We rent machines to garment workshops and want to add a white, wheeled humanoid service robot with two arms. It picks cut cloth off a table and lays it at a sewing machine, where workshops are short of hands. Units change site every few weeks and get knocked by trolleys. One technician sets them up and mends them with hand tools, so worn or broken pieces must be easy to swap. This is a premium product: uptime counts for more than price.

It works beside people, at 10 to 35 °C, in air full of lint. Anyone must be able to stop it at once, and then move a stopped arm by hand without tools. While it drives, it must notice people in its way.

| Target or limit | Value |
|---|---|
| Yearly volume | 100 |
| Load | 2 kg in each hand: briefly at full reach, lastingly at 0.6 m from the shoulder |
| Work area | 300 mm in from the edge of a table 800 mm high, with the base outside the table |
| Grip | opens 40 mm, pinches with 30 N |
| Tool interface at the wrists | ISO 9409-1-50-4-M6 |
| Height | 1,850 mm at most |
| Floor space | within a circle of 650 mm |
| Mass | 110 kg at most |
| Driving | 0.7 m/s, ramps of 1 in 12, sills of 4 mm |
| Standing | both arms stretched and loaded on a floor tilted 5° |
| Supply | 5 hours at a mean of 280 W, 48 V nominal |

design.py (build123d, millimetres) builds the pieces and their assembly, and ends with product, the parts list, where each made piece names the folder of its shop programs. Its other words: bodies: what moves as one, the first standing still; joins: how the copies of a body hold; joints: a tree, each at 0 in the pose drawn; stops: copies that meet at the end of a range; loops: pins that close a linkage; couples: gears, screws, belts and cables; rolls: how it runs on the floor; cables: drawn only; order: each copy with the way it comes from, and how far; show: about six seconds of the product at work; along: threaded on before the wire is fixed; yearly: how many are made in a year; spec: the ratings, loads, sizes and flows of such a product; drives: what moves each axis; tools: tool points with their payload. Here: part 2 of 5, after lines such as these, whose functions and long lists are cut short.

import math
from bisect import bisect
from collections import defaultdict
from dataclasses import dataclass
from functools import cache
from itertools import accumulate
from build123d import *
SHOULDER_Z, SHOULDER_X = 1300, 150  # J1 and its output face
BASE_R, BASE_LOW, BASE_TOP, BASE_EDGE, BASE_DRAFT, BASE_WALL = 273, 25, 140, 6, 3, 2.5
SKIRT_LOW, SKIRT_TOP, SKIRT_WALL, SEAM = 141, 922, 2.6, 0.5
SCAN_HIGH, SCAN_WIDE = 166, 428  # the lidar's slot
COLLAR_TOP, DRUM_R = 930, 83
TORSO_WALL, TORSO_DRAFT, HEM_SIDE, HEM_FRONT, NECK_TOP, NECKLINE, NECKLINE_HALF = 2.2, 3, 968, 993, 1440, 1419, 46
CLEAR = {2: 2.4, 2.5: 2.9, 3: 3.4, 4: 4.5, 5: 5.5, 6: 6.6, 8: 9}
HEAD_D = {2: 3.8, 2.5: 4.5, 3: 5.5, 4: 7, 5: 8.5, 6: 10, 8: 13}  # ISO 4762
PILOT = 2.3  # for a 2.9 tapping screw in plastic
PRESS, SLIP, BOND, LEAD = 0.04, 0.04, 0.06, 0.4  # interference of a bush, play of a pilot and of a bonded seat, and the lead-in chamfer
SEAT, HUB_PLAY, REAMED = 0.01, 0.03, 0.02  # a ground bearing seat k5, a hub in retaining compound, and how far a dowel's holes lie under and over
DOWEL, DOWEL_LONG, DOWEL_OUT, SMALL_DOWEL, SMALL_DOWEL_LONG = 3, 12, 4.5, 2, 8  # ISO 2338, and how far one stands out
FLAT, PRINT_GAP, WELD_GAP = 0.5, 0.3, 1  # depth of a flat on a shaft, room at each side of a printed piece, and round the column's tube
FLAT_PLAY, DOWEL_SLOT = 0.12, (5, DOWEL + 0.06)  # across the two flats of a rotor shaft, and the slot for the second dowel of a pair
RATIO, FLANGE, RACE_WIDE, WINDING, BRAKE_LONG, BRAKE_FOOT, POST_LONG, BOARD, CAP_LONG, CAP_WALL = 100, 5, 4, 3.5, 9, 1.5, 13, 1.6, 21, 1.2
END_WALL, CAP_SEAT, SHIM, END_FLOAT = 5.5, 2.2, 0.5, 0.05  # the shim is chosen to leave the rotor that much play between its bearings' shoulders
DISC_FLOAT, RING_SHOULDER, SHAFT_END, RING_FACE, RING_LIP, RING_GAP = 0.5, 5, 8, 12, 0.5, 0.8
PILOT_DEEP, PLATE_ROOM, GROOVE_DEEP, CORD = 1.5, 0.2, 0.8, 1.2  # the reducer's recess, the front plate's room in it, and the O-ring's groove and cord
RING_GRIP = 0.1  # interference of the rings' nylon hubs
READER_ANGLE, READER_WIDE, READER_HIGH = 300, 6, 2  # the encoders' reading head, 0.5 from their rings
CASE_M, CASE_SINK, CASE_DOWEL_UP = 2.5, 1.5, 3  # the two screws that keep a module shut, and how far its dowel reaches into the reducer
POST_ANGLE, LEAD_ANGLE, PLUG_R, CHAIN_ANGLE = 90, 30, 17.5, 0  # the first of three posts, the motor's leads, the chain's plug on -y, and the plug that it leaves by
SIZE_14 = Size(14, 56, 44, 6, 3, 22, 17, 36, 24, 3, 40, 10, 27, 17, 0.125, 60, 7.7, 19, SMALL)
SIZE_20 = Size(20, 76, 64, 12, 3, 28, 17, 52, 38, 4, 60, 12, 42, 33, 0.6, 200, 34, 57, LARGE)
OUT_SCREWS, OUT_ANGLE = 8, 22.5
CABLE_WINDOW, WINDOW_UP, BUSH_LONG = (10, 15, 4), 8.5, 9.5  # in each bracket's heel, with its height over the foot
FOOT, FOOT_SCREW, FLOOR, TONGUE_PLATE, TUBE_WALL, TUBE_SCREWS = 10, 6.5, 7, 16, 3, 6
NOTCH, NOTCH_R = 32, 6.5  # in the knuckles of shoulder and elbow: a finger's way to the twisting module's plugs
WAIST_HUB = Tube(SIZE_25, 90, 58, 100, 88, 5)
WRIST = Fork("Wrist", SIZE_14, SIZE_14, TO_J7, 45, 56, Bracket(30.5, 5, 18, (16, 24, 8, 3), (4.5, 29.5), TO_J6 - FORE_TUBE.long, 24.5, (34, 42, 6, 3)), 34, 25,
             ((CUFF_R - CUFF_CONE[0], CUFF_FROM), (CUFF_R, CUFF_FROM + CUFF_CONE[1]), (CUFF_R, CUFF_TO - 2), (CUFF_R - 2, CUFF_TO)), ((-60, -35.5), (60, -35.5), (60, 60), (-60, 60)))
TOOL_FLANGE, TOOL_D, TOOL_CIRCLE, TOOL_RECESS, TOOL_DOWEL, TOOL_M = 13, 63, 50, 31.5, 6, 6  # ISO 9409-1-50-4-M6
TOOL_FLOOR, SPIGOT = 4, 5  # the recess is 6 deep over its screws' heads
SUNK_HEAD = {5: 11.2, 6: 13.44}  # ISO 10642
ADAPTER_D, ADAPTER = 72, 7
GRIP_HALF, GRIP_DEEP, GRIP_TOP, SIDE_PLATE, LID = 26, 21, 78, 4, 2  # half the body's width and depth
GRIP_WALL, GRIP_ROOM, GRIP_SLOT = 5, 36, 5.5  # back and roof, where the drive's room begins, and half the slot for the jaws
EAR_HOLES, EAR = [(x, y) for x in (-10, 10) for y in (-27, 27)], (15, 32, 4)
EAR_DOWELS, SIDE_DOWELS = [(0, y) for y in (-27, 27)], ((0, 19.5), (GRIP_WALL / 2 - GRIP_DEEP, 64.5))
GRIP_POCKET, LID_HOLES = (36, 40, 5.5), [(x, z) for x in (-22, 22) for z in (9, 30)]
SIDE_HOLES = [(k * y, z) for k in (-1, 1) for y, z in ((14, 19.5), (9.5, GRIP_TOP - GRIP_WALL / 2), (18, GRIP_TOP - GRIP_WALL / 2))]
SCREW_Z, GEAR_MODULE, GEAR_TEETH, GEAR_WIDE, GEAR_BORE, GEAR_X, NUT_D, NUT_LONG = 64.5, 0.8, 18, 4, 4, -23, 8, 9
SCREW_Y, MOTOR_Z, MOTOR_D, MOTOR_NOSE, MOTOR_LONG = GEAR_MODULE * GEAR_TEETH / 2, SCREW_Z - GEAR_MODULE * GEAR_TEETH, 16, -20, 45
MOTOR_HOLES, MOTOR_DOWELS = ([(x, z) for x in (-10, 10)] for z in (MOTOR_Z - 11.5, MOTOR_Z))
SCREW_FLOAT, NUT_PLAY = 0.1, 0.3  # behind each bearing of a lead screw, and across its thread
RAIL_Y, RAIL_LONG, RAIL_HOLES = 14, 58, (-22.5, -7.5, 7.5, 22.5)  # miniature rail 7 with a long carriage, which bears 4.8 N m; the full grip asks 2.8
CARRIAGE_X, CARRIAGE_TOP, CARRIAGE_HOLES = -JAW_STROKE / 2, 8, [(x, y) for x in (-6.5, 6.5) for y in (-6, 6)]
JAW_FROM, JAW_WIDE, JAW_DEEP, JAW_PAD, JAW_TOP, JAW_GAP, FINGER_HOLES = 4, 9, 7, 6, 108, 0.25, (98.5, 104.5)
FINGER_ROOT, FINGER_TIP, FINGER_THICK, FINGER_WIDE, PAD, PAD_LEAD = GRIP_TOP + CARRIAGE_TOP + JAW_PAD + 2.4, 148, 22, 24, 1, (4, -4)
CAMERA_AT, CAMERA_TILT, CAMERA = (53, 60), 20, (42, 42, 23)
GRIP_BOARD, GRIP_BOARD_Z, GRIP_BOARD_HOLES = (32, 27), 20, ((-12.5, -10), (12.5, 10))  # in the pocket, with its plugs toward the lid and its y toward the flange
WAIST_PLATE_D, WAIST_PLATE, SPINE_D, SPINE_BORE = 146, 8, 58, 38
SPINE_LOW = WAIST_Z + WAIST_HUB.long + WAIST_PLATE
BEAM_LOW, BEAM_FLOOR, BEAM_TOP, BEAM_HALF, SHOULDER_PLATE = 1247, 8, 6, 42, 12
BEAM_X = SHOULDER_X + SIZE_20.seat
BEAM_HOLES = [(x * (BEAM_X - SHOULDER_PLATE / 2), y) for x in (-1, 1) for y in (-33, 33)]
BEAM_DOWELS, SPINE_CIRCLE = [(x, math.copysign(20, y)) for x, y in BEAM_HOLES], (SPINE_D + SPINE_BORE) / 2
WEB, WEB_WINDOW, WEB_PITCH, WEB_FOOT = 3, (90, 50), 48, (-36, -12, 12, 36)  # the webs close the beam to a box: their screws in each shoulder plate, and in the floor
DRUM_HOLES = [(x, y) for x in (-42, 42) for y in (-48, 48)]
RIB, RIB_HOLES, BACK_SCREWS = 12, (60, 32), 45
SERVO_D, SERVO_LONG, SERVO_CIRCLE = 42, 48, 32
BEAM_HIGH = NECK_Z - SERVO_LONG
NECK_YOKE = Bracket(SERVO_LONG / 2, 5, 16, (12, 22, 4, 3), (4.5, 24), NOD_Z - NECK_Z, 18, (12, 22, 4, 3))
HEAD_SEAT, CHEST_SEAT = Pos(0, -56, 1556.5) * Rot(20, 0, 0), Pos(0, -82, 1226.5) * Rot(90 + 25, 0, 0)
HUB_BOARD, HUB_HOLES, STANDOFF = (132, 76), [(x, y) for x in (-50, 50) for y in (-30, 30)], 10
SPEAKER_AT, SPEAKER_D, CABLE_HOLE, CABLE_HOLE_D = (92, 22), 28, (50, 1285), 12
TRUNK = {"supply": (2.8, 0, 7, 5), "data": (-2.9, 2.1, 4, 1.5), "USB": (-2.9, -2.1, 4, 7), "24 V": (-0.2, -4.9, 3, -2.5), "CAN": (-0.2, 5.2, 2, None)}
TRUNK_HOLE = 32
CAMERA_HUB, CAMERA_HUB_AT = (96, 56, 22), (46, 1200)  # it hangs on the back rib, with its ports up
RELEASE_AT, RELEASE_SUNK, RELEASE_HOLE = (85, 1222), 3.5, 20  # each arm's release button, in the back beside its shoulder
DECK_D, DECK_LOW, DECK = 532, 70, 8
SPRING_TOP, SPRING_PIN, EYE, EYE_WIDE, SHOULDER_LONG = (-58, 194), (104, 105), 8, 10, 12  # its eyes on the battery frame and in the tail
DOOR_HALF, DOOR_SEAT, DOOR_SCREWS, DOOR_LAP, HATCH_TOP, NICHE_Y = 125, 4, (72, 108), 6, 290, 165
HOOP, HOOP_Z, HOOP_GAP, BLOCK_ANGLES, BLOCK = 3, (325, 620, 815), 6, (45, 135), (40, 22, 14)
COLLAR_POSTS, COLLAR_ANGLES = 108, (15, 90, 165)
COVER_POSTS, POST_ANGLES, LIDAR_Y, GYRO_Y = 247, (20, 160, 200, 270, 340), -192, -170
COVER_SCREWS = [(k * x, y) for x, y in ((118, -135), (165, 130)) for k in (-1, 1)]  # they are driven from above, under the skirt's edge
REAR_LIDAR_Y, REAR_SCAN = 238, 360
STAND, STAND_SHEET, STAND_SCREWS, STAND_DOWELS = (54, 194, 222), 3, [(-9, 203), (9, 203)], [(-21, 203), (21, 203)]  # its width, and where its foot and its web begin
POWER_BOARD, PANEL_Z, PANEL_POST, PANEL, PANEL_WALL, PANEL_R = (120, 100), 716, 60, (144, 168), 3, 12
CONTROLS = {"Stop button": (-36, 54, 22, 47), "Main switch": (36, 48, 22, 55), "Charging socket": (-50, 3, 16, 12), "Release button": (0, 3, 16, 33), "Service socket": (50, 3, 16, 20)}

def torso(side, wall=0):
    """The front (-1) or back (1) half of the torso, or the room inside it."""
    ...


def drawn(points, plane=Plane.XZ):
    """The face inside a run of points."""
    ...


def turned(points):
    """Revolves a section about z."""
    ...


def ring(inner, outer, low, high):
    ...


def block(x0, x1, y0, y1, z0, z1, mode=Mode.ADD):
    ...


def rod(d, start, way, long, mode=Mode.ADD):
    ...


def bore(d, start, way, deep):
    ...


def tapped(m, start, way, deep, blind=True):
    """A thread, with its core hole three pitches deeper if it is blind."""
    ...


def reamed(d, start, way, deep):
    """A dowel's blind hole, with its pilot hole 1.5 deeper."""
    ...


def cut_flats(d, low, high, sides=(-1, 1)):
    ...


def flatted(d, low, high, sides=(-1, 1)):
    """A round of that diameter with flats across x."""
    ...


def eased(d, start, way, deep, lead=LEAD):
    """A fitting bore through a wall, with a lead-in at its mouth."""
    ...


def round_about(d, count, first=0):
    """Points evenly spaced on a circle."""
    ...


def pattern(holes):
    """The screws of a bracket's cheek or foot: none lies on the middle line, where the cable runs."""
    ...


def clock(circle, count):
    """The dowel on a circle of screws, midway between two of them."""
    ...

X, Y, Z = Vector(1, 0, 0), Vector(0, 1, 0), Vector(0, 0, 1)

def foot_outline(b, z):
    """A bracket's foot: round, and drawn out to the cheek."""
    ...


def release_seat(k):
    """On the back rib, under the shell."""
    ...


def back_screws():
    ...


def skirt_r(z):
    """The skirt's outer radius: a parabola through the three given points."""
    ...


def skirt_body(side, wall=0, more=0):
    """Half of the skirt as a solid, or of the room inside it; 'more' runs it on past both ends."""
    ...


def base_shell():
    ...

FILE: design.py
@cache
def make_base_cover():
    """Open at the back, where the door is: lifted to the lower hoop, it comes off forward."""
    with BuildPart() as cover:
        add(base_shell())
        block(-DOOR_HALF, DOOR_HALF, 0, 300, 0, 150, Mode.SUBTRACT)
        for x, y in lidar_holes():
            bore(CLEAR[3], (x, y, BASE_TOP), -Z, 5)
        for x, y in COVER_SCREWS:
            bore(CLEAR[4], (x, y, BASE_TOP), -Z, 5)
    return cover.part


def door_seats():
    """On the deck's edge, with z outward."""
    return [Plane((x * DECK_D / 2, y * DECK_D / 2, DECK_LOW + DECK / 2), z_dir=(x, y, 0)) for angle in DOOR_SCREWS for x, y in round_about(2, 1, angle)]


@cache
def make_battery_door():
    """Its two bosses are screwed to the deck's edge, its upper panel laps the skirt, and it slides on round the rear lidar, which it doesn't touch"""
    half = DOOR_HALF - SEAM
    with BuildPart() as panel:
        add(skirt_body(1, -BASE_WALL - PRINT_GAP))
        add(skirt_body(1, -PRINT_GAP, 1), mode=Mode.SUBTRACT)
        block(-DOOR_HALF - DOOR_LAP, DOOR_HALF + DOOR_LAP, 0, 300, SCAN_HIGH, HATCH_TOP + DOOR_LAP, Mode.INTERSECT)
    with BuildPart() as niche:
        block(-half, half, NICHE_Y - BASE_WALL, 300, BASE_TOP - BASE_WALL, SCAN_HIGH + BASE_WALL)
        block(-half, half, NICHE_Y, 300, BASE_TOP, SCAN_HIGH, Mode.SUBTRACT)
        rod(2 * skirt_r(SCAN_HIGH) + BASE_WALL, (0, 0, BASE_LOW), Z, HATCH_TOP, Mode.INTERSECT)
    with BuildPart() as door:
        add(base_shell())
        block(-half, half, 0, 300, 0, 150, Mode.INTERSECT)
        add(niche.part)
        add(panel.part)
        block(-STAND[0] / 2 - SEAM, STAND[0] / 2 + SEAM, 0, REAR_LIDAR_Y, BASE_TOP - 5, SCAN_HIGH, Mode.SUBTRACT)
        bore(STAND[0] + 2 * SEAM, (0, REAR_LIDAR_Y, BASE_TOP), -Z, 5)
        for seat in door_seats():
            rod(16, seat.origin, seat.z_dir, BASE_R - DECK_D / 2 + 2)
            bore(CLEAR[4], seat.origin, seat.z_dir, 30)
            bore(8, seat.origin + DOOR_SEAT * seat.z_dir, seat.z_dir, 30)
    return door.part


def lidar_holes():
    return [(x, LIDAR_Y) for x in (-16, 16)]


def collar_legs():
    return [round_about(2 * COLLAR_POSTS, 1, angle)[0] for angle in COLLAR_ANGLES]


@cache
def make_waist_collar():
    """The rear half; the front one is the same piece."""
    outer, hoop = skirt_r(COLLAR_TOP), HOOP_Z[2] + HOOP
    lip = skirt_r(SKIRT_TOP) - SKIRT_WALL - 0.5
    with BuildPart() as collar:
        turned([(DRUM_R + 2, COLLAR_TOP, 1), (outer, COLLAR_TOP), (skirt_r(SKIRT_TOP), SKIRT_TOP + SEAM), (lip, SKIRT_TOP + SEAM), (lip, SKIRT_TOP - 8),
                (lip - 2.5, SKIRT_TOP - 8), (lip - 2.5, COLLAR_TOP - 3), (DRUM_R + 2, COLLAR_TOP - 3)])
        fillet(collar.edges().filter_by(GeomType.CIRCLE).group_by(Axis.Z)[-1].sort_by(SortBy.RADIUS)[-1], 4)
        block(-150, 150, SEAM / 4, -150, SKIRT_TOP - 10, COLLAR_TOP + 1, Mode.SUBTRACT)
        for x, y in collar_legs():  # legs, screwed from below
            rod(12, (x, y, hoop), Z, COLLAR_TOP - hoop - 2)
            bore(PILOT, (x, y, hoop), Z, 14)
    return collar.part


@cache
def make_waist_drum(side):
    """Half of the round waist between skirt and torso; its flange shuts the hem, and the rear one (1) takes the back shell's lower screws."""
    low, top = COLLAR_TOP - 8, SPINE_LOW
    with BuildPart() as bosses:
        for x, z in back_screws()[::2]:
            block(x - 6, x + 6, 62, 100, top + 1, z + RIB / 2)
        add(torso(1, TORSO_WALL), mode=Mode.INTERSECT)
    with BuildPart() as drum:
        with BuildSketch(Plane.XZ):
            with BuildLine():
                ThreePointArc((DRUM_R - 5, low), (DRUM_R, low + 38), (DRUM_R - 4, top))
                Line((DRUM_R - 4, top), (DRUM_R - 6.5, top))
                ThreePointArc((DRUM_R - 6.5, top), (DRUM_R - 2.5, low + 38), (DRUM_R - 7.5, low))
                Line((DRUM_R - 7.5, low), (DRUM_R - 5, low))
            make_face()
        revolve(axis=Axis.Z)
        with BuildSketch(Plane.XY.offset(top)):
            Ellipse(117, 83)
            Circle(WAIST_HUB.flange / 2 + 1, mode=Mode.SUBTRACT)
        extrude(amount=3)
        add(bosses.part)
        bore(SPEAKER_D - 4, (*SPEAKER_AT, top), Z, 3)
        for x, y in DRUM_HOLES:
            bore(CLEAR[4], (x, y, top), Z, 3)
        for x, z in back_screws()[::2]:
            bore(PILOT, (x, 66, z), Y, 40)
        block(-150, 150, side * SEAM / 4, -side * 150, low, top + 20, Mode.SUBTRACT)
    return drum.part


def cup_r(fork):
    return fork.twist.outer / 2 + 0.5


# ---------------------------------------------------------------- joint modules: the made pieces
def mounting(s):
    return round_about(s.circle, s.screws, 0 if s.screws == 6 else 180 / s.screws)


def case_screws(s):
    return round_about(s.circle, 2, 45 if s.screws == 8 else 30)


def case_dowel(s):
    return 0, s.circle / 2


def posts(rear):
    return round_about(rear.post_circle, 3, POST_ANGLE)


def lead_way(rear):
    return round_about(2 * rear.lead_r, 1, LEAD_ANGLE)[0]


def housing_section(s):
    r, body, bore_r, race, floor = s.outer / 2, s.body / 2 - SLIP, s.motor / 2 + BOND / 2, s.rear.race / 2, s.wall - RACE_WIDE - END_FLOAT - SHIM
    return [(s.body / 2 - 1, s.back, LEAD), (r, s.back, LEAD), (r, s.seat, LEAD), (body, s.seat), (body, s.end, 1), (race - 1.5, s.end), (race - 1.5, floor), (race, floor),
            (race, s.wall, LEAD), (bore_r - 1.2, s.wall), (bore_r - 1.2, s.stack_low), (bore_r, s.stack_low), (bore_r, s.back - 2, 0.3), (s.body / 2 - 1, s.back - 2)]


@cache
def make_motor_housing(s):
    with BuildPart() as housing:
        turned(housing_section(s))
        for x, y in mounting(s):
            bore(CLEAR[s.m], (x, y, s.seat), Z, FLANGE)
        for x, y in case_screws(s):
            tapped(CASE_M, (x, y, s.seat), Z, FLANGE, False)
        bore(DOWEL - REAMED, (*case_dowel(s), s.seat), Z, FLANGE)
        for x, y in posts(s.rear):
            tapped(s.rear.post_m, (x, y, s.end), Z, s.wall - s.end, False)
        bore(s.rear.lead_hole, (*lead_way(s.rear), s.end), Z, s.wall - s.end)
    return housing.part


def front_plate_section(s):
    """The O-ring, squeezed by a sixth, holds it on the housing's shoulder."""
    r, race, z, top = s.body / 2 - 1 - SLIP / 2, s.rear.race / 2, s.back, s.back + PILOT_DEEP - PLATE_ROOM
    return [(race - 1.5, top), (r, top, 0.3), (r, z - 2, 0.3), (race + 1.5, z - 2), (race + 1.5, z - 3.5), (race, z - 3.5, LEAD), (race, z + 0.5), (race - 1.5, z + 0.5)]


@cache
def make_front_plate(s):
    """Carries the rotor's front bearing, and centres the reducer on the housing."""
    with BuildPart() as plate:
        turned(front_plate_section(s))
    return plate.part


def rotor_shaft_section(s, stock=0):
    """stock: what is left on the bearings' and hubs' seats for grinding."""
    seat, hub, rotor, way = (s.rear.shaft + SEAT) / 2 + stock, (s.rear.hub - HUB_PLAY) / 2 + stock, s.rotor / 2 - BOND / 2, s.rear.tube / 2 + 0.5
    collar = s.rear.shaft / 2 + 1
    step = [(rotor, s.wall)] if rotor < collar else [(rotor, s.stack_low - 1, LEAD), (collar, s.stack_low - 1), (collar, s.wall)]
    return [(way, s.back + 8), (hub, s.back + 8, 0.3), (hub, s.back + 2), (seat, s.back + 2, 0.2), (seat, s.back - 3.5), (collar, s.back - 3.5), (collar, s.back - 4), (rotor + 1, s.back - 4),
            (rotor + 1, s.back - 5), (rotor, s.back - 5), *step, (seat, s.wall), (seat, s.end - 0.5, 0.2), (hub, s.end - 0.5), (hub, s.end - RING_SHOULDER),
            (s.rear.ring_seat / 2, s.end - RING_SHOULDER), (s.rear.ring_seat / 2, s.end - SHAFT_END, 0.3), (way, s.end - SHAFT_END)]


def hub_seats(s):
    """From and to, for the wave generator and for the brake's hub."""
    return (s.back + 2, s.back + 8), (s.end - RING_SHOULDER, s.end - 0.5)


@cache
def make_rotor_shaft(s):
    """Two flats at each end drive the wave generator, which is bonded against its shoulder, and the brake's disc, which slides."""
    with BuildPart() as shaft:
        turned(rotor_shaft_section(s))
        for low, high in hub_seats(s):
            cut_flats(s.rear.hub - FLAT_PLAY, low, high)
    return shaft.part


def central_tube_section(s):
    r, way, pilot, low = s.rear.tube / 2 - BOND / 2, s.rear.way / 2, s.pilot / 2 - SLIP / 2, s.end - RING_FACE + RING_LIP
    seat = s.rear.tube / 2 + 0.25 - BOND / 2
    return [(way, 2, 0.8), (pilot, 2, LEAD), (pilot, SHIM - 1.5), (seat, SHIM - 1.5), (seat, -8.5), (r, -9.5), (r, low, 0.2), (way, low)]


@cache
def make_central_tube(s):
    """Turns with the output: it guards the cables, carries the output's encoder ring, and its flange centres the next link."""
    with BuildPart() as tube:
        turned(central_tube_section(s))
    return tube.part


@cache
def make_driver_board(rear):
    with BuildPart() as board:
        turned(ring(rear.way / 2 + 0.5, rear.cap / 2 - CAP_WALL - 0.4, 0, BOARD))
        for x, y in posts(rear):
            bore(rear.post_m + 0.2, (x, y, 0), Z, BOARD)
    return board.part


@cache
def make_cap(rear):
    """z = 0 is the motor housing's end. The chain's plugs are reached through a wide slot from the rim to the middle."""
    r, way, board = rear.cap / 2, rear.way / 2 + 6.5, -BRAKE_FOOT - POST_LONG - BOARD
    with BuildPart() as cap:
        turned([(r, -0.3), (r, -CAP_LONG, 2), (way, -CAP_LONG), (way, CAP_WALL - CAP_LONG), (r - CAP_WALL, CAP_WALL - CAP_LONG, 1.2), (r - CAP_WALL, -0.3)])
        for x, y in posts(rear):
            rod(HEAD_D[rear.post_m] + 2.2, (x, y, board), -Z, CAP_LONG + board - 0.01)
            rod(3, (x * (web := (rear.cap - 4) / rear.post_circle), y * web, board), -Z, CAP_LONG + board - 1)
            bore(CLEAR[rear.post_m], (x, y, board), -Z, 10)
            bore(HEAD_D[rear.post_m] + 0.4, (x, y, board - CAP_SEAT), -Z, 10)
        block(-way, way, 0, -r - 1, board + 0.2, -CAP_LONG - 1, Mode.SUBTRACT)
    return cap.part


# ---------------------------------------------------------------- joint modules: the bought pieces
def revolved(points):
    with BuildPart() as piece:
        turned(points)
    return piece.part


@cache
def make_bearing_outer_ring(s):
    """Of the reducer's crossed roller bearing."""
    r, nose, low = s.cup / 2 + 0.2, (s.circle - HEAD_D[s.m]) / 2 - 0.3, s.back + 9
    with BuildPart() as outer:
        turned([(r + 2, -1), (nose, -1), (nose, s.back + s.grip), (s.outer / 2, s.back + s.grip, 0.4), (s.outer / 2, low), (r, low), (r, -9.2), (r + 2.2, -7), (r, -4.8), (r, -3.4), (r + 2, -3.4)])
        for x, y in mounting(s):
            bore(CLEAR[s.m], (x, y, low), Z, s.grip - 9)
        for x, y in case_screws(s):
            bore(CLEAR[CASE_M], (x, y, low), Z, s.grip - 9)
            bore(HEAD_D[CASE_M] + 0.3, (x, y, s.back + s.grip), -Z, CASE_SINK)
    return outer.part


@cache
def make_bearing_inner_ring(s):
    r, way = s.cup / 2, s.rear.tube / 2 + 0.25
    with BuildPart() as inner:
        turned([(s.pilot / 2, 0), (r, 0, 0.4), (r, -4.7), (r + 2.3, -7), (r, -9.3), (r, -10), (way, -10), (way, -1.5), (s.pilot / 2, -1.5)])
        for x, y in round_about(s.out_circle, OUT_SCREWS, OUT_ANGLE):
            bore(s.out_m, (x, y, 0), -Z, 9.5)
        bore(DOWEL - REAMED, (*clock(s.out_circle, OUT_SCREWS), 0), -Z, DOWEL_LONG - DOWEL_OUT)
    return inner.part


@cache
def make_output_seal(s):
    return revolved(ring(s.cup / 2 + 0.02, s.cup / 2 + 2.2, -3.4, -1.2))


@cache
def make_circular_spline(s):
    r, pilot, z = s.cup / 2 + 0.1, s.body / 2 - 1, s.back
    floor = z + PILOT_DEEP
    groove = [(pilot - 0.8, floor), (pilot - 0.8, floor + GROOVE_DEEP), (pilot - 2.2, floor + GROOVE_DEEP), (pilot - 2.2, floor)]
    with BuildPart() as spline:
        turned([(r, z + 9), (s.outer / 2, z + 9), (s.outer / 2, z, 0.4), (pilot, z), (pilot, floor), *groove, (r, floor)])
        for x, y in mounting(s):
            bore(CLEAR[s.m], (x, y, z), Z, 9)
        for x, y in case_screws(s):
            bore(CLEAR[CASE_M], (x, y, z), Z, 9)
        bore(DOWEL + REAMED, (*case_dowel(s), z), Z, CASE_DOWEL_UP + 1)
    return spline.part


@cache
def make_flexspline(s):
    r, way = s.cup / 2, s.rear.tube / 2 + 2
    return revolved([(way, -10), (r, -10), (r, s.back + 2), (r - 0.7, s.back + 2), (r - 0.7, -11), (way, -11)])


@cache
def make_wave_generator(s):
    hub, r, z = s.rear.hub / 2, s.cup / 2 - 0.75, s.back
    with BuildPart() as wave:
        turned([(0, z + 2), (r, z + 2), (r, z + 8), (r - 5, z + 8), (r - 5, z + 5), (hub + 2.5, z + 5), (hub + 2.5, z + 8), (0, z + 8)])
        add(flatted(s.rear.hub, z + 2, z + 8), mode=Mode.SUBTRACT)
    return wave.part


@cache
def make_o_ring(s):
    with BuildPart() as seal:
        Torus((s.o_ring + CORD) / 2, CORD / 2)
    return seal.part


@cache
def make_stator(s):
    outer, inner, low, high = s.motor / 2, s.gap / 2, s.stack_low, s.stack_low + s.stack
    with BuildPart() as stator:
        turned([(inner, low), (inner + 1.3, low), (inner + 1.3, low - WINDING, 1), (outer - 1.6, low - WINDING, 1), (outer - 1.6, low), (outer, low),
                (outer, high), (outer - 1.6, high), (outer - 1.6, high + WINDING, 1), (inner + 1.3, high + WINDING, 1), (inner + 1.3, high), (inner, high)])
        with Locations(Rot(0, 0, LEAD_ANGLE)):  # the three phases' terminal
            block(s.rear.lead_r - 1.3, max(inner + 3, s.rear.lead_r + 1.3), -2.5, 2.5, low - WINDING - 0.2, low - 1.8)
    return stator.part


@cache
def make_rotor(s):
    return revolved(ring(s.rotor / 2, s.gap / 2 - 0.6, s.stack_low - 1, s.stack_low + s.stack + 1))


@cache
def make_ball_ring(inside, outside, wide, inner):
    a, b, mid = inside / 2, outside / 2, wide / 2
    land = a + (b - a) * 0.33
    if inner:
        return revolved([(a, 0), (land, 0), (land, mid - 0.5), (land - 0.35, mid), (land, mid + 0.5), (land, wide), (a, wide)])
    return revolved([(b, 0), (b, wide), (b - (b - a) * 0.38, wide), (b - (b - a) * 0.38, wide - 0.3), (land + 0.05, wide - 0.3), (land + 0.05, mid + 0.5), (land - 0.3, mid), (land + 0.05, mid - 0.5),
                     (land + 0.05, 0.3), (b - (b - a) * 0.38, 0.3), (b - (b - a) * 0.38, 0)])


@cache
def make_shim(rear):
    return revolved(ring(rear.race / 2 - 1.3, rear.race / 2 - 0.15, 0, SHIM))


@cache
def make_tube_shim(rear):
    return revolved(ring(rear.tube / 2 + 0.3, rear.tube / 2 + 2.9, -1.5, SHIM - 1.5))


@cache
def make_brake_body(rear):
    """z = 0 is the motor housing's end."""
    r, way, disc = rear.brake / 2, rear.shaft / 2 + 2, rear.post_circle / 2 - 4
    with BuildPart() as brake:
        turned([(way, 0), (r, 0), (r, -BRAKE_LONG, 0.5), (way, -BRAKE_LONG), (way, -3.6), (disc + 0.3, -3.6), (disc + 0.3, -1.9), (way, -1.9)])
        for x, y in posts(rear):
            bore(7, (x, y, -BRAKE_FOOT), -Z, BRAKE_LONG)
            bore(rear.post_m + 0.2, (x, y, 0), -Z, BRAKE_FOOT)
        bore(rear.lead_hole, (*lead_way(rear), 0), -Z, BRAKE_LONG)
    return brake.part


@cache
def make_brake_disc(rear):
    hub, disc, front, back = rear.hub / 2, rear.post_circle / 2 - 4, -0.5 - DISC_FLOAT, DISC_FLOAT - RING_SHOULDER
    with BuildPart() as brake:
        turned([(0, front), (hub + 2, front), (hub + 2, -2), (disc, -2), (disc, -3.5), (hub + 2, -3.5), (hub + 2, back), (0, back)])
        add(flatted(rear.hub, back, front), mode=Mode.SUBTRACT)
    return brake.part


@cache
def make_motor_ring(rear):
    seat, hub, rim, clear = (rear.ring_seat - RING_GRIP) / 2, rear.hub / 2 + 2, rear.rings - rear.track, -BRAKE_LONG - 0.5
    return revolved([(seat, -RING_SHOULDER), (hub, -RING_SHOULDER), (hub, clear), (rear.rings, clear), (rear.rings, -RING_FACE), (rim, -RING_FACE), (rim, -10), (seat, -10)])


@cache
def make_output_ring(rear):
    """Its lip lies on the central tube's end."""
    seat, hub, rim, way = (rear.tube - BOND - RING_GRIP) / 2, rear.tube / 2 + 0.8, rear.tube / 2 + rear.track, rear.way / 2
    front, web, lip = -SHAFT_END - RING_GAP, -10 - RING_GAP, RING_LIP - RING_FACE
    return revolved([(seat, front), (hub, front), (hub, web), (rim, web), (rim, -RING_FACE), (way, -RING_FACE), (way, lip), (seat, lip)])


@cache
def make_cable_boot(rear):
    """It lines the driver board's hole, and grips the chain, so that the joint's twist stays off the plugs. The board's underside is z = 0."""
    hole, grip = rear.way / 2 + 0.5, rear.bundle / 2
    return revolved([(grip, -1, 0.3), (hole - 0.4, -1), (hole + 0.3, 0), (hole, 0), (hole, BOARD), (hole + 0.4, BOARD), (hole + 0.4, BOARD + 0.6), (grip, BOARD + 0.6, 0.6)])


@cache
def make_reader(rear):
    """One chip over each ring; it lies along +x under the driver board, whose underside is z = 0."""
    with BuildPart() as reader:
        block(rear.way / 2 + 1, rear.rings + 0.5, -READER_WIDE / 2, READER_WIDE / 2, 0, READER_HIGH)
    return reader.part


@cache
def make_tube_bush(rear):
    """In the rotor shaft's rear end: it steadies the central tube, and keeps the reducer's grease from the brake and the encoders."""
    return revolved(ring(rear.tube / 2 + 0.05, rear.tube / 2 + 0.5 + PRESS / 2, -SHAFT_END, 6 - SHAFT_END))


@cache
def make_lead_sleeve(rear):
    """Lines the way of the motor's leads through the housing's end and the brake."""
    return revolved(ring(rear.lead / 2 + 0.05, (rear.lead_hole + PRESS) / 2, -BRAKE_LONG, END_WALL))


@cache
def make_grommet(hole, way, panel, rim):
    """The panel's outer face is z = 0; the inner lip is tapered, and is pushed through."""
    r, flange = hole / 2, hole / 2 + rim
    return revolved([(way / 2, 2, 0.6), (flange, 2, 0.8), (flange, 0), (r, 0), (r, -panel), (r + 0.8, -panel), (r - 0.5, -panel - 3), (way / 2, -panel - 3, 0.6)])


@cache
def make_standoff(m, long, flats, stud):
    """It stands on z = 0, with its stud below."""
    with BuildPart() as post:
        with BuildSketch():
            RegularPolygon(flats / 2, 6, major_radius=False)
        extrude(amount=long)
        rod(m, (0, 0, 0), -Z, stud)
        bore(m, (0, 0, long), -Z, 6)
    return post.part


@cache
def make_screw(m, long):
    """ISO 4762."""
    with BuildPart() as screw:
        turned([(0, -long), (m / 2, -long), (m / 2, 0), (HEAD_D[m] / 2, 0), (HEAD_D[m] / 2, m), (0, m)])
        with BuildSketch(Plane.XY.offset(m)):
            RegularPolygon({2: 1.5, 2.5: 2, 3: 2.5, 4: 3, 5: 4, 6: 5, 8: 6}[m] / 2, 6, major_radius=False)
        extrude(amount=-m / 2, mode=Mode.SUBTRACT)
    return screw.part


@cache
def make_lock_nut():
    """ISO 7040, M8."""
    with BuildPart() as nut:
        with BuildSketch():
            RegularPolygon(6.5, 6, major_radius=False)
        extrude(amount=6.8)
        turned([(0, 6.8), (6.1, 6.8), (5.2, 9.2), (0, 9.2)])
        bore(8, (0, 0, 0), Z, 9.2)
    return nut.part


@cache
def make_sunk_screw(m, long):
    """ISO 10642."""
    return revolved([(0, -long), (m / 2, -long), (m / 2, (m - SUNK_HEAD[m]) / 2), (SUNK_HEAD[m] / 2, 0), (0, 0)])


@cache
def make_shoulder_screw():
    """ISO 7379, with a thread M6; its shoulder seats on z = 0."""
    with BuildPart() as screw:
        turned([(0, -11), (3, -11), (3, 0), (EYE / 2, 0), (EYE / 2, SHOULDER_LONG), (6.5, SHOULDER_LONG), (6.5, SHOULDER_LONG + 5.5), (0, SHOULDER_LONG + 5.5)])
        with BuildSketch(Plane.XY.offset(SHOULDER_LONG + 5.5)):
            RegularPolygon(2, 6, major_radius=False)
        extrude(amount=-3, mode=Mode.SUBTRACT)
    return screw.part


@cache
def make_insert():
    """Heat-set, M3."""
    return revolved(ring(1.5, 2, -5, 0))


@cache
def make_dowel(d, long):
    """ISO 2338."""
    return revolved([(0, 0), (d / 2, 0, d / 10), (d / 2, long, d / 10), (0, long)])


@cache
def make_tapping_screw(long):
    return revolved([(0, -long), (0.3, -long), (1.45, 2.3 - long), (1.45, 0), (2.75, 0), (2.75, 1.4), (1.8, 2.4), (0, 2.4)])


# ---------------------------------------------------------------- links
def tube_section(t):
    inner, outer, top = t.bore / 2, t.bore / 2 + TUBE_WALL, t.long
    return [(t.size.pilot / 2, 0, LEAD), (outer, 0, LEAD), (outer, top - 8), (t.flange / 2, top - 8, LEAD), (t.flange / 2, top, LEAD), (inner + 1.5 - SLIP / 2, top),
            (inner + 1.5 - SLIP / 2, top + 2, LEAD), (inner, top + 2), (inner, FLOOR), (t.size.pilot / 2, FLOOR)]


@cache
def make_tube(t):
    s = t.size
    with BuildPart() as tube:
        turned(tube_section(t))
        for x, y in round_about(s.out_circle, OUT_SCREWS, OUT_ANGLE):
            bore(CLEAR[s.out_m], (x, y, 0), Z, FLOOR)
        for x, y in round_about(t.circle, TUBE_SCREWS):
            tapped(t.m, (x, y, t.long), -Z, 8, False)
        bore(DOWEL + REAMED, (*clock(s.out_circle, OUT_SCREWS), 0), Z, FLOOR)
        bore(DOWEL - REAMED, (*clock(t.circle, TUBE_SCREWS), t.long), -Z, 8)
        for way in (Y, -Y) if t is not WAIST_HUB else ():
            tapped(3, way * (t.bore / 2 + TUBE_WALL) + Z * FLOOR / 2, -way, 6)
    return tube.part


@cache
def make_bracket(b):
    """The origin lies on the crosswise module's axis, y."""
    outside, foot_top = b.face + b.cheek, FOOT - b.back
    with BuildPart() as bracket:
        extrude(foot_outline(b, -b.back), FOOT)
        block(-b.cheek_r, b.cheek_r, b.face, outside, foot_top, 0)
        block(-b.cheek_r, b.cheek_r, b.face - b.heel[0], b.face, foot_top, -b.heel[1])
        rod(2 * b.cheek_r, (0, b.face, 0), Y, b.cheek)
        eased(b.cheek_holes[0], (0, b.face, 0), Y, b.cheek)
        eased(b.foot_holes[0], (0, 0, -b.back), Z, FOOT)
        for x, z in pattern(b.cheek_holes):
            bore(CLEAR[b.cheek_holes[3]], (x, b.face, z), Y, b.cheek)
        for x, y in pattern(b.foot_holes):
            bore(CLEAR[b.foot_holes[3]], (x, y, -b.back), Z, FOOT)
        if b is not NECK_YOKE:
            bore(DOWEL + REAMED, (b.cheek_holes[1] / 2, b.face, 0), Y, b.cheek)
            bore(DOWEL + REAMED, (*clock(*b.foot_holes[1:3]), -b.back), Z, FOOT)
        with BuildSketch(Plane.XZ.offset(-outside)):  # the cable's window
            with Locations((0, foot_top + WINDOW_UP)):
                RectangleRounded(*CABLE_WINDOW)
        extrude(amount=b.cheek + b.heel[0], mode=Mode.SUBTRACT)
        tapped(3, (0, outside, FOOT_SCREW - b.back), -Y, 6)
        tapped(3, (0, -b.foot_r, FOOT_SCREW - b.back), Y, *((6,) if b.foot_r - b.foot_holes[0] / 2 > 10 else (b.foot_r - b.foot_holes[0] / 2 + 1, False)))
    return bracket.part


@cache
def make_cable_bush():
    """Lines a bracket's window."""
    with BuildPart() as bush:
        with BuildSketch():
            RectangleRounded(*CABLE_WINDOW)
            offset(amount=-PRINT_GAP / 2)
            offset(amount=-1, mode=Mode.SUBTRACT)
        extrude(amount=-BUSH_LONG)
    return bush.part


def knuckle_section(fork):
    """The turned blank: a cup for the twisting module, and a head that the tongue is milled from."""
    r, rim, way = cup_r(fork), fork.reach + fork.twist.seat, fork.twist.body / 2
    head, step, floor = math.ceil(math.hypot(fork.cross.outer / 2, TONGUE_PLATE)), round(0.35 * fork.cross.outer), fork.reach - fork.twist.length - 1
    return [(0, -fork.cross.outer / 2 - 1), (head, -fork.cross.outer / 2 - 1), (head, step), (r, step), (r, rim, LEAD), (way, rim, LEAD), (way, floor), (0, floor)]

@cache
def make_knuckle(fork):
    """A ring for the crosswise module, on y, and a cup for the twisting one, on z."""
    cross, twist, blank = fork.cross, fork.twist, knuckle_section(fork)
    seat, r, step, rim = fork.bracket.face + cross.seat, max(cross.outer / 2, cup_r(fork)), blank[2][1], blank[4][1]
    with BuildPart() as knuckle:
        turned([(0, step), *blank[3:]])
        block(-r, r, seat, seat - TONGUE_PLATE, 0, step)
        rod(2 * r, (0, seat, 0), -Y, TONGUE_PLATE)
        bore(twist.body, (0, 0, blank[-1][1]), Z, 5)
        block(-50, 50, seat, 50, 0, fork.cup_from, Mode.SUBTRACT)
        block(-50, 50, seat - TONGUE_PLATE, -50, 0, fork.cup_from, Mode.SUBTRACT)
        eased(cross.body, (0, seat, 0), -Y, TONGUE_PLATE)
        if fork is not WRIST:
            with BuildSketch(Plane.XZ.offset(-seat)) as notch:
                with Locations((0, r + 1)):
                    RectangleRounded(NOTCH, fork.cup_from - r, NOTCH_R, align=(Align.CENTER, Align.MIN))
            extrude(notch.sketch, TONGUE_PLATE, mode=Mode.SUBTRACT)
        for x, z in mounting(cross):
            tapped(cross.m, (x, seat, z), -Y, 10)
        for x, y in mounting(twist):
            tapped(twist.m, (x, y, rim), -Z, 10)
        reamed(DOWEL + REAMED, (0, seat, -cross.circle / 2), -Y, 5)
        reamed(DOWEL + REAMED, (*case_dowel(twist), rim), -Z, 5)
        for way in (Y, -Y):
            tapped(3, way * cup_r(fork) + Z * fork.collar_screw, -way, 8, False)
    return knuckle.part


def tool_flange_section():
    return [(SIZE_14.pilot / 2, 0, LEAD), (TOOL_D / 2, 0, LEAD), (TOOL_D / 2, TOOL_FLANGE, LEAD), (TOOL_RECESS / 2, TOOL_FLANGE, LEAD), (TOOL_RECESS / 2, TOOL_FLOOR), (SIZE_14.pilot / 2, TOOL_FLOOR)]


@cache
def make_tool_flange():
    """ISO 9409-1-50-4-M6."""
    with BuildPart() as flange:
        turned(tool_flange_section())
        for x, y in round_about(SIZE_14.out_circle, OUT_SCREWS, OUT_ANGLE):
            bore(CLEAR[SIZE_14.out_m], (x, y, 0), Z, TOOL_FLOOR)
        bore(DOWEL + REAMED, (*clock(SIZE_14.out_circle, OUT_SCREWS), 0), Z, TOOL_FLOOR)
        for x, y in round_about(TOOL_CIRCLE, 4, 45):
            tapped(TOOL_M, (x, y, 0), Z, TOOL_FLANGE, False)
        bore(TOOL_DOWEL + REAMED, (TOOL_CIRCLE / 2, 0, 0), Z, TOOL_FLANGE)
    return flange.part


# ---------------------------------------------------------------- gripper
def adapter_section():
    return [(5, 0, LEAD), (ADAPTER_D / 2, 0, 1), (ADAPTER_D / 2, -ADAPTER, LEAD), (TOOL_RECESS / 2 - SLIP / 2, -ADAPTER), (TOOL_RECESS / 2 - SLIP / 2, -ADAPTER - SPIGOT, LEAD), (5, -ADAPTER - SPIGOT, LEAD)]


@cache
def make_adapter():
    with BuildPart() as adapter:
        turned(adapter_section())
        with PolarLocations(TOOL_CIRCLE / 2, 4, 45):
            CounterSinkHole(CLEAR[TOOL_M] / 2, SUNK_HEAD[TOOL_M] / 2, ADAPTER, 90)
        bore(TOOL_DOWEL - REAMED, (TOOL_CIRCLE / 2, 0, 0), -Z, ADAPTER)
        for x, y in EAR_DOWELS:
            bore(DOWEL - REAMED, (x, y, 0), -Z, ADAPTER)
        for x, y in EAR_HOLES:
            tapped(4, (x, y, 0), -Z, ADAPTER, False)
    return adapter.part


def roof_holes(side):
    """The threads in the strip that carries a rail."""
    for x in RAIL_HOLES:
        tapped(2, (x, side * RAIL_Y, GRIP_TOP), -Z, GRIP_WALL, False)
    for k in (-1, 1):
        for y, z in SIDE_HOLES:
            if side * y > 0 and z > GRIP_ROOM:
                tapped(2.5, (k * GRIP_HALF, y, z), -k * X, 5)


@cache
def make_gripper_body():
    floor, roof = GRIP_WALL - GRIP_DEEP, GRIP_TOP - GRIP_WALL
    with BuildPart() as body:
        block(-GRIP_HALF, GRIP_HALF, -GRIP_DEEP, GRIP_DEEP, 0, GRIP_ROOM)
        block(-GRIP_HALF, GRIP_HALF, -GRIP_DEEP, floor, GRIP_ROOM, roof)
        block(-GRIP_HALF, GRIP_HALF, -GRIP_DEEP, -GRIP_SLOT, roof, GRIP_TOP)
        block(-EAR[0], EAR[0], -EAR[1], EAR[1], 0, EAR[2])
        with BuildSketch(Plane.XZ.offset(-GRIP_DEEP)):
            with Locations((0, EAR[2] + GRIP_POCKET[1] / 2)):
                RectangleRounded(*GRIP_POCKET)
        extrude(amount=GRIP_DEEP - floor, mode=Mode.SUBTRACT)
        bore(10, (0, 0, 0), Z, EAR[2])
        for x, y in EAR_HOLES:
            bore(CLEAR[4], (x, y, 0), Z, EAR[2])
        for x, y in EAR_DOWELS:
            bore(DOWEL + REAMED, (x, y, 0), Z, EAR[2])
        for x, z in MOTOR_DOWELS:
            bore(SMALL_DOWEL - REAMED, (x, floor, z), -Y, GRIP_WALL)
        for x, z in LID_HOLES:
            tapped(3, (x, GRIP_DEEP, z), -Y, 8)
        for x, z in MOTOR_HOLES:
            tapped(3, (x, floor, z), -Y, GRIP_WALL, False)
        for x, y in GRIP_BOARD_HOLES:
            tapped(2, (x, floor, GRIP_BOARD_Z - y), -Y, GRIP_WALL, False)
        for k in (-1, 1):
            for y, z in SIDE_HOLES[::3]:
                tapped(2.5, (k * GRIP_HALF, y, z), -k * X, GRIP_HALF - GRIP_POCKET[0] / 2, False)
            bore(SMALL_DOWEL - REAMED, (k * GRIP_HALF, *SIDE_DOWELS[0]), -k * X, GRIP_HALF - GRIP_POCKET[0] / 2)
            bore(SMALL_DOWEL - REAMED, (k * GRIP_HALF, *SIDE_DOWELS[1]), -k * X, 6.5)
        roof_holes(-1)
    return body.part


@cache
def make_rail_bar():
    with BuildPart() as bar:
        block(-GRIP_HALF, GRIP_HALF, GRIP_SLOT, GRIP_DEEP, GRIP_TOP - GRIP_WALL, GRIP_TOP)
        roof_holes(1)
    return bar.part


@cache
def make_gripper_lid():
    with BuildPart() as lid:
        block(-GRIP_HALF, GRIP_HALF, EAR[2] + 0.5, GRIP_TOP - GRIP_WALL, 0, LID)
        for x, y in LID_HOLES:
            bore(CLEAR[3], (x, y, 0), Z, LID)
    return lid.part


@cache
def make_side_plate():
    """It lies on z = 0, with x along the tool; it holds a bearing of each lead screw, and fits the dowels of either side."""
    with BuildPart() as plate:
        block(0, GRIP_TOP, -GRIP_DEEP, GRIP_DEEP, 0, SIDE_PLATE)
        for y in (-SCREW_Y, SCREW_Y):
            bore(7, (SCREW_Z, y, 0), Z, 3 + SCREW_FLOAT)
            bore(5.6, (SCREW_Z, y, 0), Z, SIDE_PLATE)
        for y, z in SIDE_HOLES:
            bore(CLEAR[2.5], (z, y, 0), Z, SIDE_PLATE)
        for y, z in sorted({(k * y, z) for y, z in SIDE_DOWELS for k in (-1, 1)}):
            bore(SMALL_DOWEL + REAMED, (z, y, 0), Z, SIDE_PLATE)
    return plate.part


@cache
def make_jaw():
    """A pad on the carriage, a web down to the nut's eye and a tab for the finger; x = 0 is the carriage's middle. The web's nose stops on the side plate."""
    pad, eye, nose, tab = GRIP_TOP + CARRIAGE_TOP, NUT_LONG / 2, GRIP_HALF + CARRIAGE_X, JAW_FROM - CARRIAGE_X
    low, high, top, end = SCREW_Z - 5.5, SCREW_Z + 5.5, pad + JAW_PAD, tab + JAW_WIDE
    with BuildPart() as jaw:
        with BuildSketch(Plane.XZ.offset(-JAW_GAP)) as web:
            Polygon((-eye, low), (eye, low), (eye, high + 2), (nose, GRIP_TOP - 3), (nose, pad), (end, pad), (end, JAW_TOP), (tab, JAW_TOP), (tab, top), (-9, top), (-9, pad - 2), (-eye, high + 2), align=None)
            fillet([v for v in web.vertices() if (v.X, v.Y) in ((eye, high + 2), (nose, pad), (tab, top), (-eye, high + 2))], 3.2)
        extrude(amount=-RAIL_Y - 8.5 + JAW_GAP)
        block(-20, 30, GRIP_SLOT - 0.5, 30, high, pad, Mode.SUBTRACT)
        block(-20, 30, SCREW_Y + 6, 30, low, high, Mode.SUBTRACT)
        block(-20, 30, JAW_GAP + JAW_DEEP, 30, top, JAW_TOP, Mode.SUBTRACT)
        bore(NUT_D, (-eye, SCREW_Y, SCREW_Z), X, NUT_LONG)
        for z in FINGER_HOLES:
            tapped(3, (tab, JAW_GAP + JAW_DEEP / 2, z), X, JAW_WIDE, False)
        for x, y in CARRIAGE_HOLES:
            bore(CLEAR[2], (x, RAIL_Y + y, pad), Z, JAW_PAD)
    return jaw.part


@cache
def make_finger():
    """Its flat face, under the touch pad, looks toward -x."""
    with BuildPart() as finger:
        for z, thick, wide in ((FINGER_ROOT, FINGER_THICK, FINGER_WIDE), (112, FINGER_THICK - 2, FINGER_WIDE), (132, 13, FINGER_WIDE - 3), (FINGER_TIP, 5, FINGER_WIDE - 8)):
            with BuildSketch(Plane.XY.offset(z)):
                with Locations(((PAD + thick) / 2, 0)):
                    RectangleRounded(thick - PAD, wide, 1.5)
        loft()
        block(JAW_FROM - PRINT_GAP, JAW_FROM + JAW_WIDE, JAW_GAP - PRINT_GAP, JAW_GAP + JAW_DEEP + PRINT_GAP, FINGER_ROOT, JAW_TOP + 0.5, Mode.SUBTRACT)
        for z in FINGER_HOLES:
            bore(CLEAR[3], (JAW_FROM, JAW_GAP + JAW_DEEP / 2, z), X, 30)
        with BuildSketch(Plane.YZ.offset(JAW_FROM + JAW_WIDE + 4)):  # one recess for both heads
            with Locations((JAW_GAP + JAW_DEEP / 2, sum(FINGER_HOLES) / 2)):
                SlotCenterToCenter(FINGER_HOLES[1] - FINGER_HOLES[0], HEAD_D[3] + 0.4, rotation=90)
        extrude(amount=FINGER_THICK, mode=Mode.SUBTRACT)
        bore(2, (*PAD_LEAD, FINGER_ROOT), Z, 30)  # the pad's lead
        bore(2, (0, PAD_LEAD[1], FINGER_ROOT + 29), X, PAD_LEAD[0] + 1)
    return finger.part


@cache
def make_touch_pad():
    with BuildPart() as pad:
        block(0, PAD, -6, 6, 118, FINGER_TIP - 1)
    return pad.part


@cache
def make_gear():
    """Involute teeth at 20 degrees, with 0.1 of backlash."""
    pitch = GEAR_MODULE * GEAR_TEETH / 2
    base, root, tip = pitch * math.cos(math.radians(20)), pitch - 1.25 * GEAR_MODULE, pitch + GEAR_MODULE
    roll = lambda r: math.tan(a := math.acos(min(base / r, 1))) - a
    half = lambda r: (math.pi * GEAR_MODULE / 2 - 0.1) / (2 * pitch) + roll(pitch) - roll(r)
    at = lambda r, a: (r * math.cos(a), r * math.sin(a))
    with BuildPart() as gear:
        with BuildSketch():
            with BuildLine():
                for k in range(GEAR_TEETH):
                    a, step = 2 * math.pi * k / GEAR_TEETH, 2 * math.pi / GEAR_TEETH
                    for way in (-1, 1):
                        Line(at(root, a + way * half(root)), at(base, a + way * half(base)))
                        ThreePointArc(*[at(r, a + way * half(r)) for r in (base, pitch, tip)])
                    Line(at(tip, a - half(tip)), at(tip, a + half(tip)))
                    Line(at(root, a + half(root)), at(root, a + step - half(root)))
            make_face()
        extrude(amount=GEAR_WIDE / 2, both=True)
        add(flatted(GEAR_BORE, -GEAR_WIDE, GEAR_WIDE, (1,)), mode=Mode.SUBTRACT)
    return gear.part


@cache
def make_lead_screw():
    journal, seat, shoulder = 1.5 + SEAT / 4, (GEAR_BORE - SLIP) / 2, GEAR_X + GEAR_WIDE / 2
    with BuildPart() as lead:
        turned([(0, GRIP_HALF + 3), (journal, GRIP_HALF + 3), (journal, GRIP_HALF), (2.5, GRIP_HALF, 0.5), (2.5, shoulder), (seat, shoulder), (seat, -GRIP_HALF),
                (journal, -GRIP_HALF), (journal, -GRIP_HALF - 3), (0, -GRIP_HALF - 3)])
        cut_flats(2 * seat, -GRIP_HALF - 3, shoulder, (1,))
    return lead.part


@cache
def make_lead_nut():
    return revolved(ring((5 + NUT_PLAY) / 2, (NUT_D - BOND) / 2, -NUT_LONG / 2, NUT_LONG / 2))


@cache
def make_rail():
    half = [(3.5, 0), (3.5, 2.5), (2.9, 3.1), (3.5, 3.7), (3.5, 4.8)]
    with BuildPart() as rail:
        extrude(drawn(half + [(-y, z) for y, z in half[::-1]], Plane.YZ), RAIL_LONG / 2, both=True)
        for x in RAIL_HOLES:
            bore(CLEAR[2], (x, 0, 0), Z, 5)
            bore(4.2, (x, 0, 2.5), Z, 5)
    return rail.part


@cache
def make_carriage():
    half = [(8.5, CARRIAGE_TOP), (8.5, 1.5), (3.55, 1.5), (3.55, 2.55), (2.98, 3.1), (3.55, 3.65), (3.55, 4.9)]
    with BuildPart() as carriage:
        extrude(drawn(half + [(-y, z) for y, z in half[::-1]], Plane.YZ), 15.4, both=True)
        for x, y in CARRIAGE_HOLES:
            bore(2, (x, y, CARRIAGE_TOP), -Z, 2.5)
    return carriage.part


@cache
def make_grip_motor():
    floor, nose = GRIP_WALL - GRIP_DEEP, (MOTOR_NOSE, -SCREW_Y, MOTOR_Z)
    with BuildPart() as motor:
        rod(MOTOR_D, nose, X, MOTOR_LONG)
        block(-14, 14, floor, -SCREW_Y, MOTOR_Z - 6, MOTOR_Z + 6)
        block(-14, 14, floor, floor + 3.5, MOTOR_Z - 15, MOTOR_Z)
        bore(GEAR_BORE + 0.06, nose, X, 6)
        bore(GEAR_BORE + 2.1, Vector(nose) + 4 * X, X, 2.1)
        for x, z in MOTOR_HOLES:
            bore(CLEAR[3], (x, floor, z), Y, 3.5)
        for x, z in MOTOR_DOWELS:
            bore(SMALL_DOWEL + REAMED, (x, floor, z), Y, 4)
    return motor.part


@cache
def make_grip_motor_shaft():
    r, inside = (GEAR_BORE - SLIP) / 2, MOTOR_NOSE + 4.05
    with BuildPart() as shaft:
        turned([(0, GEAR_X - GEAR_WIDE / 2), (r, GEAR_X - GEAR_WIDE / 2, 0.2), (r, inside), (r + 1, inside), (r + 1, inside + 2), (0, inside + 2)])
        cut_flats(2 * r, GEAR_X - GEAR_WIDE / 2, GEAR_X + GEAR_WIDE / 2, (1,))
    return shaft.part


CAMERA_SEAT = Pos(0, *CAMERA_AT) * Rot(CAMERA_TILT, 0, 0)


@cache
def make_camera_bracket():
    face, z = GRIP_DEEP + LID, LID_HOLES[1][1]
    with BuildPart() as bracket:
        block(-GRIP_HALF - 2, GRIP_HALF + 2, face, face + 4, z - 6, z + 16)
        seat = [(CAMERA_SEAT * Pos(0, y, -2)).position for y in (-20, 14)]
        for x in (-18, 14):
            extrude(drawn([(face + 2, z - 6), (face + 8, z - 6), (seat[1].Y, seat[1].Z), (seat[0].Y, seat[0].Z), (face + 2, z + 16)], Plane.YZ.offset(x)), 4, dir=X)
        with Locations(CAMERA_SEAT):
            block(-21, 21, -21, 15, -4, 0)
            for x in (-10, 10):
                bore(CLEAR[3], (x, 0, 0), -Z, 4)
        for x, _ in LID_HOLES[1::2]:
            bore(CLEAR[3], (x, face, z), Y, 4)
    return bracket.part


@cache
def make_camera():
    """Its back lies on z = 0."""
    with BuildPart() as camera:
        with BuildSketch():
            RectangleRounded(*CAMERA[:2], 7)
        extrude(amount=CAMERA[2])
        chamfer(camera.edges().group_by(Axis.Z)[-1], 1)
        for x in (-10, 10):
            bore(3, (x, 0, 0), Z, 5)
            bore(10, (x * 0.9, 0, CAMERA[2]), -Z, 0.8)
    return camera.part


# ---------------------------------------------------------------- torso frame, neck and head frame
def spine_holes():
    return round_about(SPINE_CIRCLE, 6, 30)


def spine_dowels():
    return round_about(SPINE_CIRCLE, 2)


@cache
def make_waist_plate():
    with BuildPart() as plate:
        turned(ring(SPINE_BORE / 2 - 2, WAIST_PLATE_D / 2, 0, WAIST_PLATE))
        eased(WAIST_HUB.bore + 3, (0, 0, 0), Z, 2.5)
        for x, y in round_about(WAIST_HUB.circle, TUBE_SCREWS):
            bore(CLEAR[5], (x, y, 0), Z, WAIST_PLATE)
        for x, y in DRUM_HOLES:
            tapped(4, (x, y, 0), Z, WAIST_PLATE, False)
        for x, y in spine_holes():
            bore(CLEAR[5], (x, y, 0), Z, WAIST_PLATE)
        for x, y in [clock(WAIST_HUB.circle, TUBE_SCREWS), *spine_dowels()]:
            bore(DOWEL + REAMED, (x, y, 0), Z, WAIST_PLATE)
    return plate.part


@cache
def make_spine():
    with BuildPart() as spine:
        turned(ring(SPINE_BORE / 2, SPINE_D / 2, SPINE_LOW, BEAM_LOW))
        for x, y in spine_holes():
            tapped(5, (x, y, SPINE_LOW), Z, 14)
            tapped(5, (x, y, BEAM_LOW), -Z, 14)
        for x, y in spine_dowels():
            bore(DOWEL - REAMED, (x, y, SPINE_LOW), Z, 9.5)
            bore(DOWEL - REAMED, (x, y, BEAM_LOW), -Z, 9.5)
    return spine.part


def rib_holes(side):
    return [(x * RIB_HOLES[0], side * RIB_HOLES[1]) for x in (-1, 1)]


@cache
def make_beam_floor():
    with BuildPart() as plate:
        with BuildSketch():
            RectangleRounded(2 * BEAM_X, 2 * BEAM_HALF, 3)
            Circle(TRUNK_HOLE / 2, mode=Mode.SUBTRACT)
        extrude(amount=BEAM_FLOOR)
        for x, y in BEAM_HOLES + spine_holes():
            bore(CLEAR[5], (x, y, 0), Z, BEAM_FLOOR)
        for m, holes in ((4, rib_holes(1) + rib_holes(-1)), (3, HUB_HOLES)):
            for x, y in holes:
                tapped(m, (x, y, 0), Z, BEAM_FLOOR, False)
        for x, y in BEAM_DOWELS + spine_dowels():
            bore(DOWEL + REAMED, (x, y, 0), Z, BEAM_FLOOR)
        for x, k in ((x, k) for x in WEB_FOOT for k in (-1, 1)):
            tapped(3, (x, k * BEAM_HALF, BEAM_FLOOR / 2), -k * Y, 8)
    return plate.part


def web_holes():
    """For M4 and for M3, from the shoulders' axis."""
    return ([(i * (BEAM_X - SHOULDER_PLATE / 2), k * WEB_PITCH / 2) for i in (-1, 1) for k in (-1, 1)], [(x, BEAM_LOW + BEAM_FLOOR / 2 - SHOULDER_Z) for x in WEB_FOOT])


@cache
def make_beam_web():
    """It lies on z = 0, with y up from the shoulders' axis; the window gives way to the hub board and its cables."""
    with BuildPart() as web:
        with BuildSketch():
            with Locations((0, (BEAM_LOW + BEAM_HIGH - BEAM_TOP) / 2 - SHOULDER_Z)):
                RectangleRounded(2 * BEAM_X, BEAM_HIGH - BEAM_TOP - BEAM_LOW, 4)
            RectangleRounded(*WEB_WINDOW, 12, mode=Mode.SUBTRACT)
        extrude(amount=WEB)
        for m, holes in zip((4, 3), web_holes()):
            for x, y in holes:
                bore(CLEAR[m], (x, y, 0), Z, WEB)
    return web.part


@cache
def make_trunk_grommet():
    """In the beam's floor: it grips each cable, so that the waist's twist stays off the plugs."""
    with BuildPart() as grommet:
        turned([(0, 2), (TRUNK_HOLE / 2 + 2, 2), (TRUNK_HOLE / 2 + 2, 0), (TRUNK_HOLE / 2 + 0.2, 0), (TRUNK_HOLE / 2 + 0.2, -BEAM_FLOOR, 1), (0, -BEAM_FLOOR)])
        for x, y, d, _ in TRUNK.values():
            bore(d, (x, y, 2), -Z, BEAM_FLOOR + 2)
    return grommet.part


@cache
def make_beam_top():
    with BuildPart() as plate:
        with BuildSketch():
            RectangleRounded(2 * BEAM_X + 6, 2 * BEAM_HALF, 6)
            Circle(10, mode=Mode.SUBTRACT)
            with Locations((-62, 0), (62, 0)):
                RectangleRounded(56, 44, 8, mode=Mode.SUBTRACT)
        extrude(amount=BEAM_TOP)
        for x, y in BEAM_HOLES:
            with Locations((x, y, BEAM_TOP)):
                CounterSinkHole(CLEAR[5] / 2, SUNK_HEAD[5] / 2, BEAM_TOP, 90)
        for x, y in round_about(SERVO_CIRCLE, 4, 45):
            bore(CLEAR[3], (x, y, 0), Z, BEAM_TOP)
    return plate.part


@cache
def make_shoulder_plate():
    """J1's module sits on z = 0; x points down."""
    low, high = SHOULDER_Z - BEAM_LOW - BEAM_FLOOR, SHOULDER_Z - BEAM_HIGH + BEAM_TOP
    with BuildPart() as plate:
        block(high, low, -BEAM_HALF, BEAM_HALF, -SHOULDER_PLATE, 0)
        eased(SIZE_20.body, (0, 0, 0), -Z, SHOULDER_PLATE)
        for x, y in mounting(SIZE_20):
            tapped(3, (x, y, 0), -Z, SHOULDER_PLATE, False)
        for _, y in BEAM_HOLES[:2]:
            tapped(5, (low, y, -SHOULDER_PLATE / 2), -X, 13)
            tapped(5, (high, y, -SHOULDER_PLATE / 2), X, 13)
        bore(DOWEL + REAMED, (*case_dowel(SIZE_20), 0), -Z, SHOULDER_PLATE)
        for _, y in BEAM_DOWELS[:2]:
            bore(DOWEL - REAMED, (low, y, -SHOULDER_PLATE / 2), -X, 9.5)
        for i, k in ((i, k) for i in (-1, 1) for k in (-1, 1)):
            tapped(4, (i * WEB_PITCH / 2, k * BEAM_HALF, -SHOULDER_PLATE / 2), -k * Y, 8)
    return plate.part


@cache
def make_upper_rib(side):
    """Under the beam: the front one is bonded to the chest and carries its camera, the rear one takes the back's screws, the cameras' hub and the arms' release buttons."""
    low, half = BEAM_LOW - RIB, RIB_HOLES[0] + 8
    with BuildPart() as rib:
        block(-half, half, side * (RIB_HOLES[1] - 8), side * 130, low, BEAM_LOW)
        if side > 0:
            block(-RELEASE_AT[0] - 8, RELEASE_AT[0] + 8, 72, 130, low, BEAM_LOW)
        add(torso(side, TORSO_WALL), mode=Mode.INTERSECT)
        block(14 - half, half - 14, 0, side * 42, low, BEAM_LOW, Mode.SUBTRACT)
        block(-36, 36, side * 50, side * 72, low, BEAM_LOW, Mode.SUBTRACT)
        for x, y in rib_holes(side):
            bore(CLEAR[4], (x, y, low), Z, RIB)
        if side < 0:
            block(-36, 36, -40, -52, low, BEAM_LOW, Mode.SUBTRACT)
            block(-CAMERA[0] / 2 - 1, CAMERA[0] / 2 + 1, -70, -130, low, BEAM_LOW, Mode.SUBTRACT)
            with Locations(CHEST_SEAT):
                block(-CAMERA[0] / 2 - 6, CAMERA[0] / 2 + 6, -10, 20, -4, 0)
                for x in (-10, 10):
                    bore(CLEAR[3], (x, 0, 0), -Z, 4)
        else:
            for x, z in back_screws()[1::2]:
                bore(PILOT, (x, 72, z), Y, 40)
            y, z = CAMERA_HUB_AT
            block(-CAMERA_HUB[0] / 2, CAMERA_HUB[0] / 2, y - 4, y, z - CAMERA_HUB[1] / 2, low)
            for u, v in unit_holes(CAMERA_HUB):
                rod(8, (u, y, z + v), -Y, 12)
                bore(PILOT, (u, y, z + v), -Y, 12)
            for seat in map(release_seat, (-1, 1)):
                rod(34, seat.origin, -seat.z_dir, PANEL_WALL)
                bore(CONTROLS["Release button"][2] + 0.3, seat.origin, -seat.z_dir, PANEL_WALL)
    return rib.part


@cache
def make_lower_rib():
    low = SPINE_LOW + 3
    with BuildPart() as rib:
        block(-52, 52, -40, -130, low, low + RIB + 1)
        add(torso(-1, TORSO_WALL), mode=Mode.INTERSECT)
        block(-32, 32, -40, -76, low, low + RIB + 1, Mode.SUBTRACT)
        for x, y in DRUM_HOLES[::2]:
            bore(CLEAR[4], (x, y, low), Z, RIB + 1)
    return rib.part


@cache
def make_servo_case():
    """The output face is z = 0."""
    r = SERVO_D / 2
    with BuildPart() as case:
        turned([(15.2, -1.5), (r, -1.5, 1), (r, -SERVO_LONG, 1), (5, -SERVO_LONG), (5, -10.2), (16.2, -10.2), (16.2, -6.8), (15.2, -6.8)])
        for x, y in round_about(SERVO_CIRCLE, 4, 45):
            bore(3, (x, y, -SERVO_LONG), Z, 7)
    return case.part


@cache
def make_servo_output():
    with BuildPart() as output:
        turned([(4.5, 2), (6 - SLIP / 2, 2, 0.3), (6 - SLIP / 2, 0), (15, 0), (15, -7), (16.1, -7), (16.1, -10.1), (4.5, -10.1)])
        for x, y in pattern(NECK_YOKE.cheek_holes):
            bore(3, (x, y, 0), -Z, 7)
    return output.part
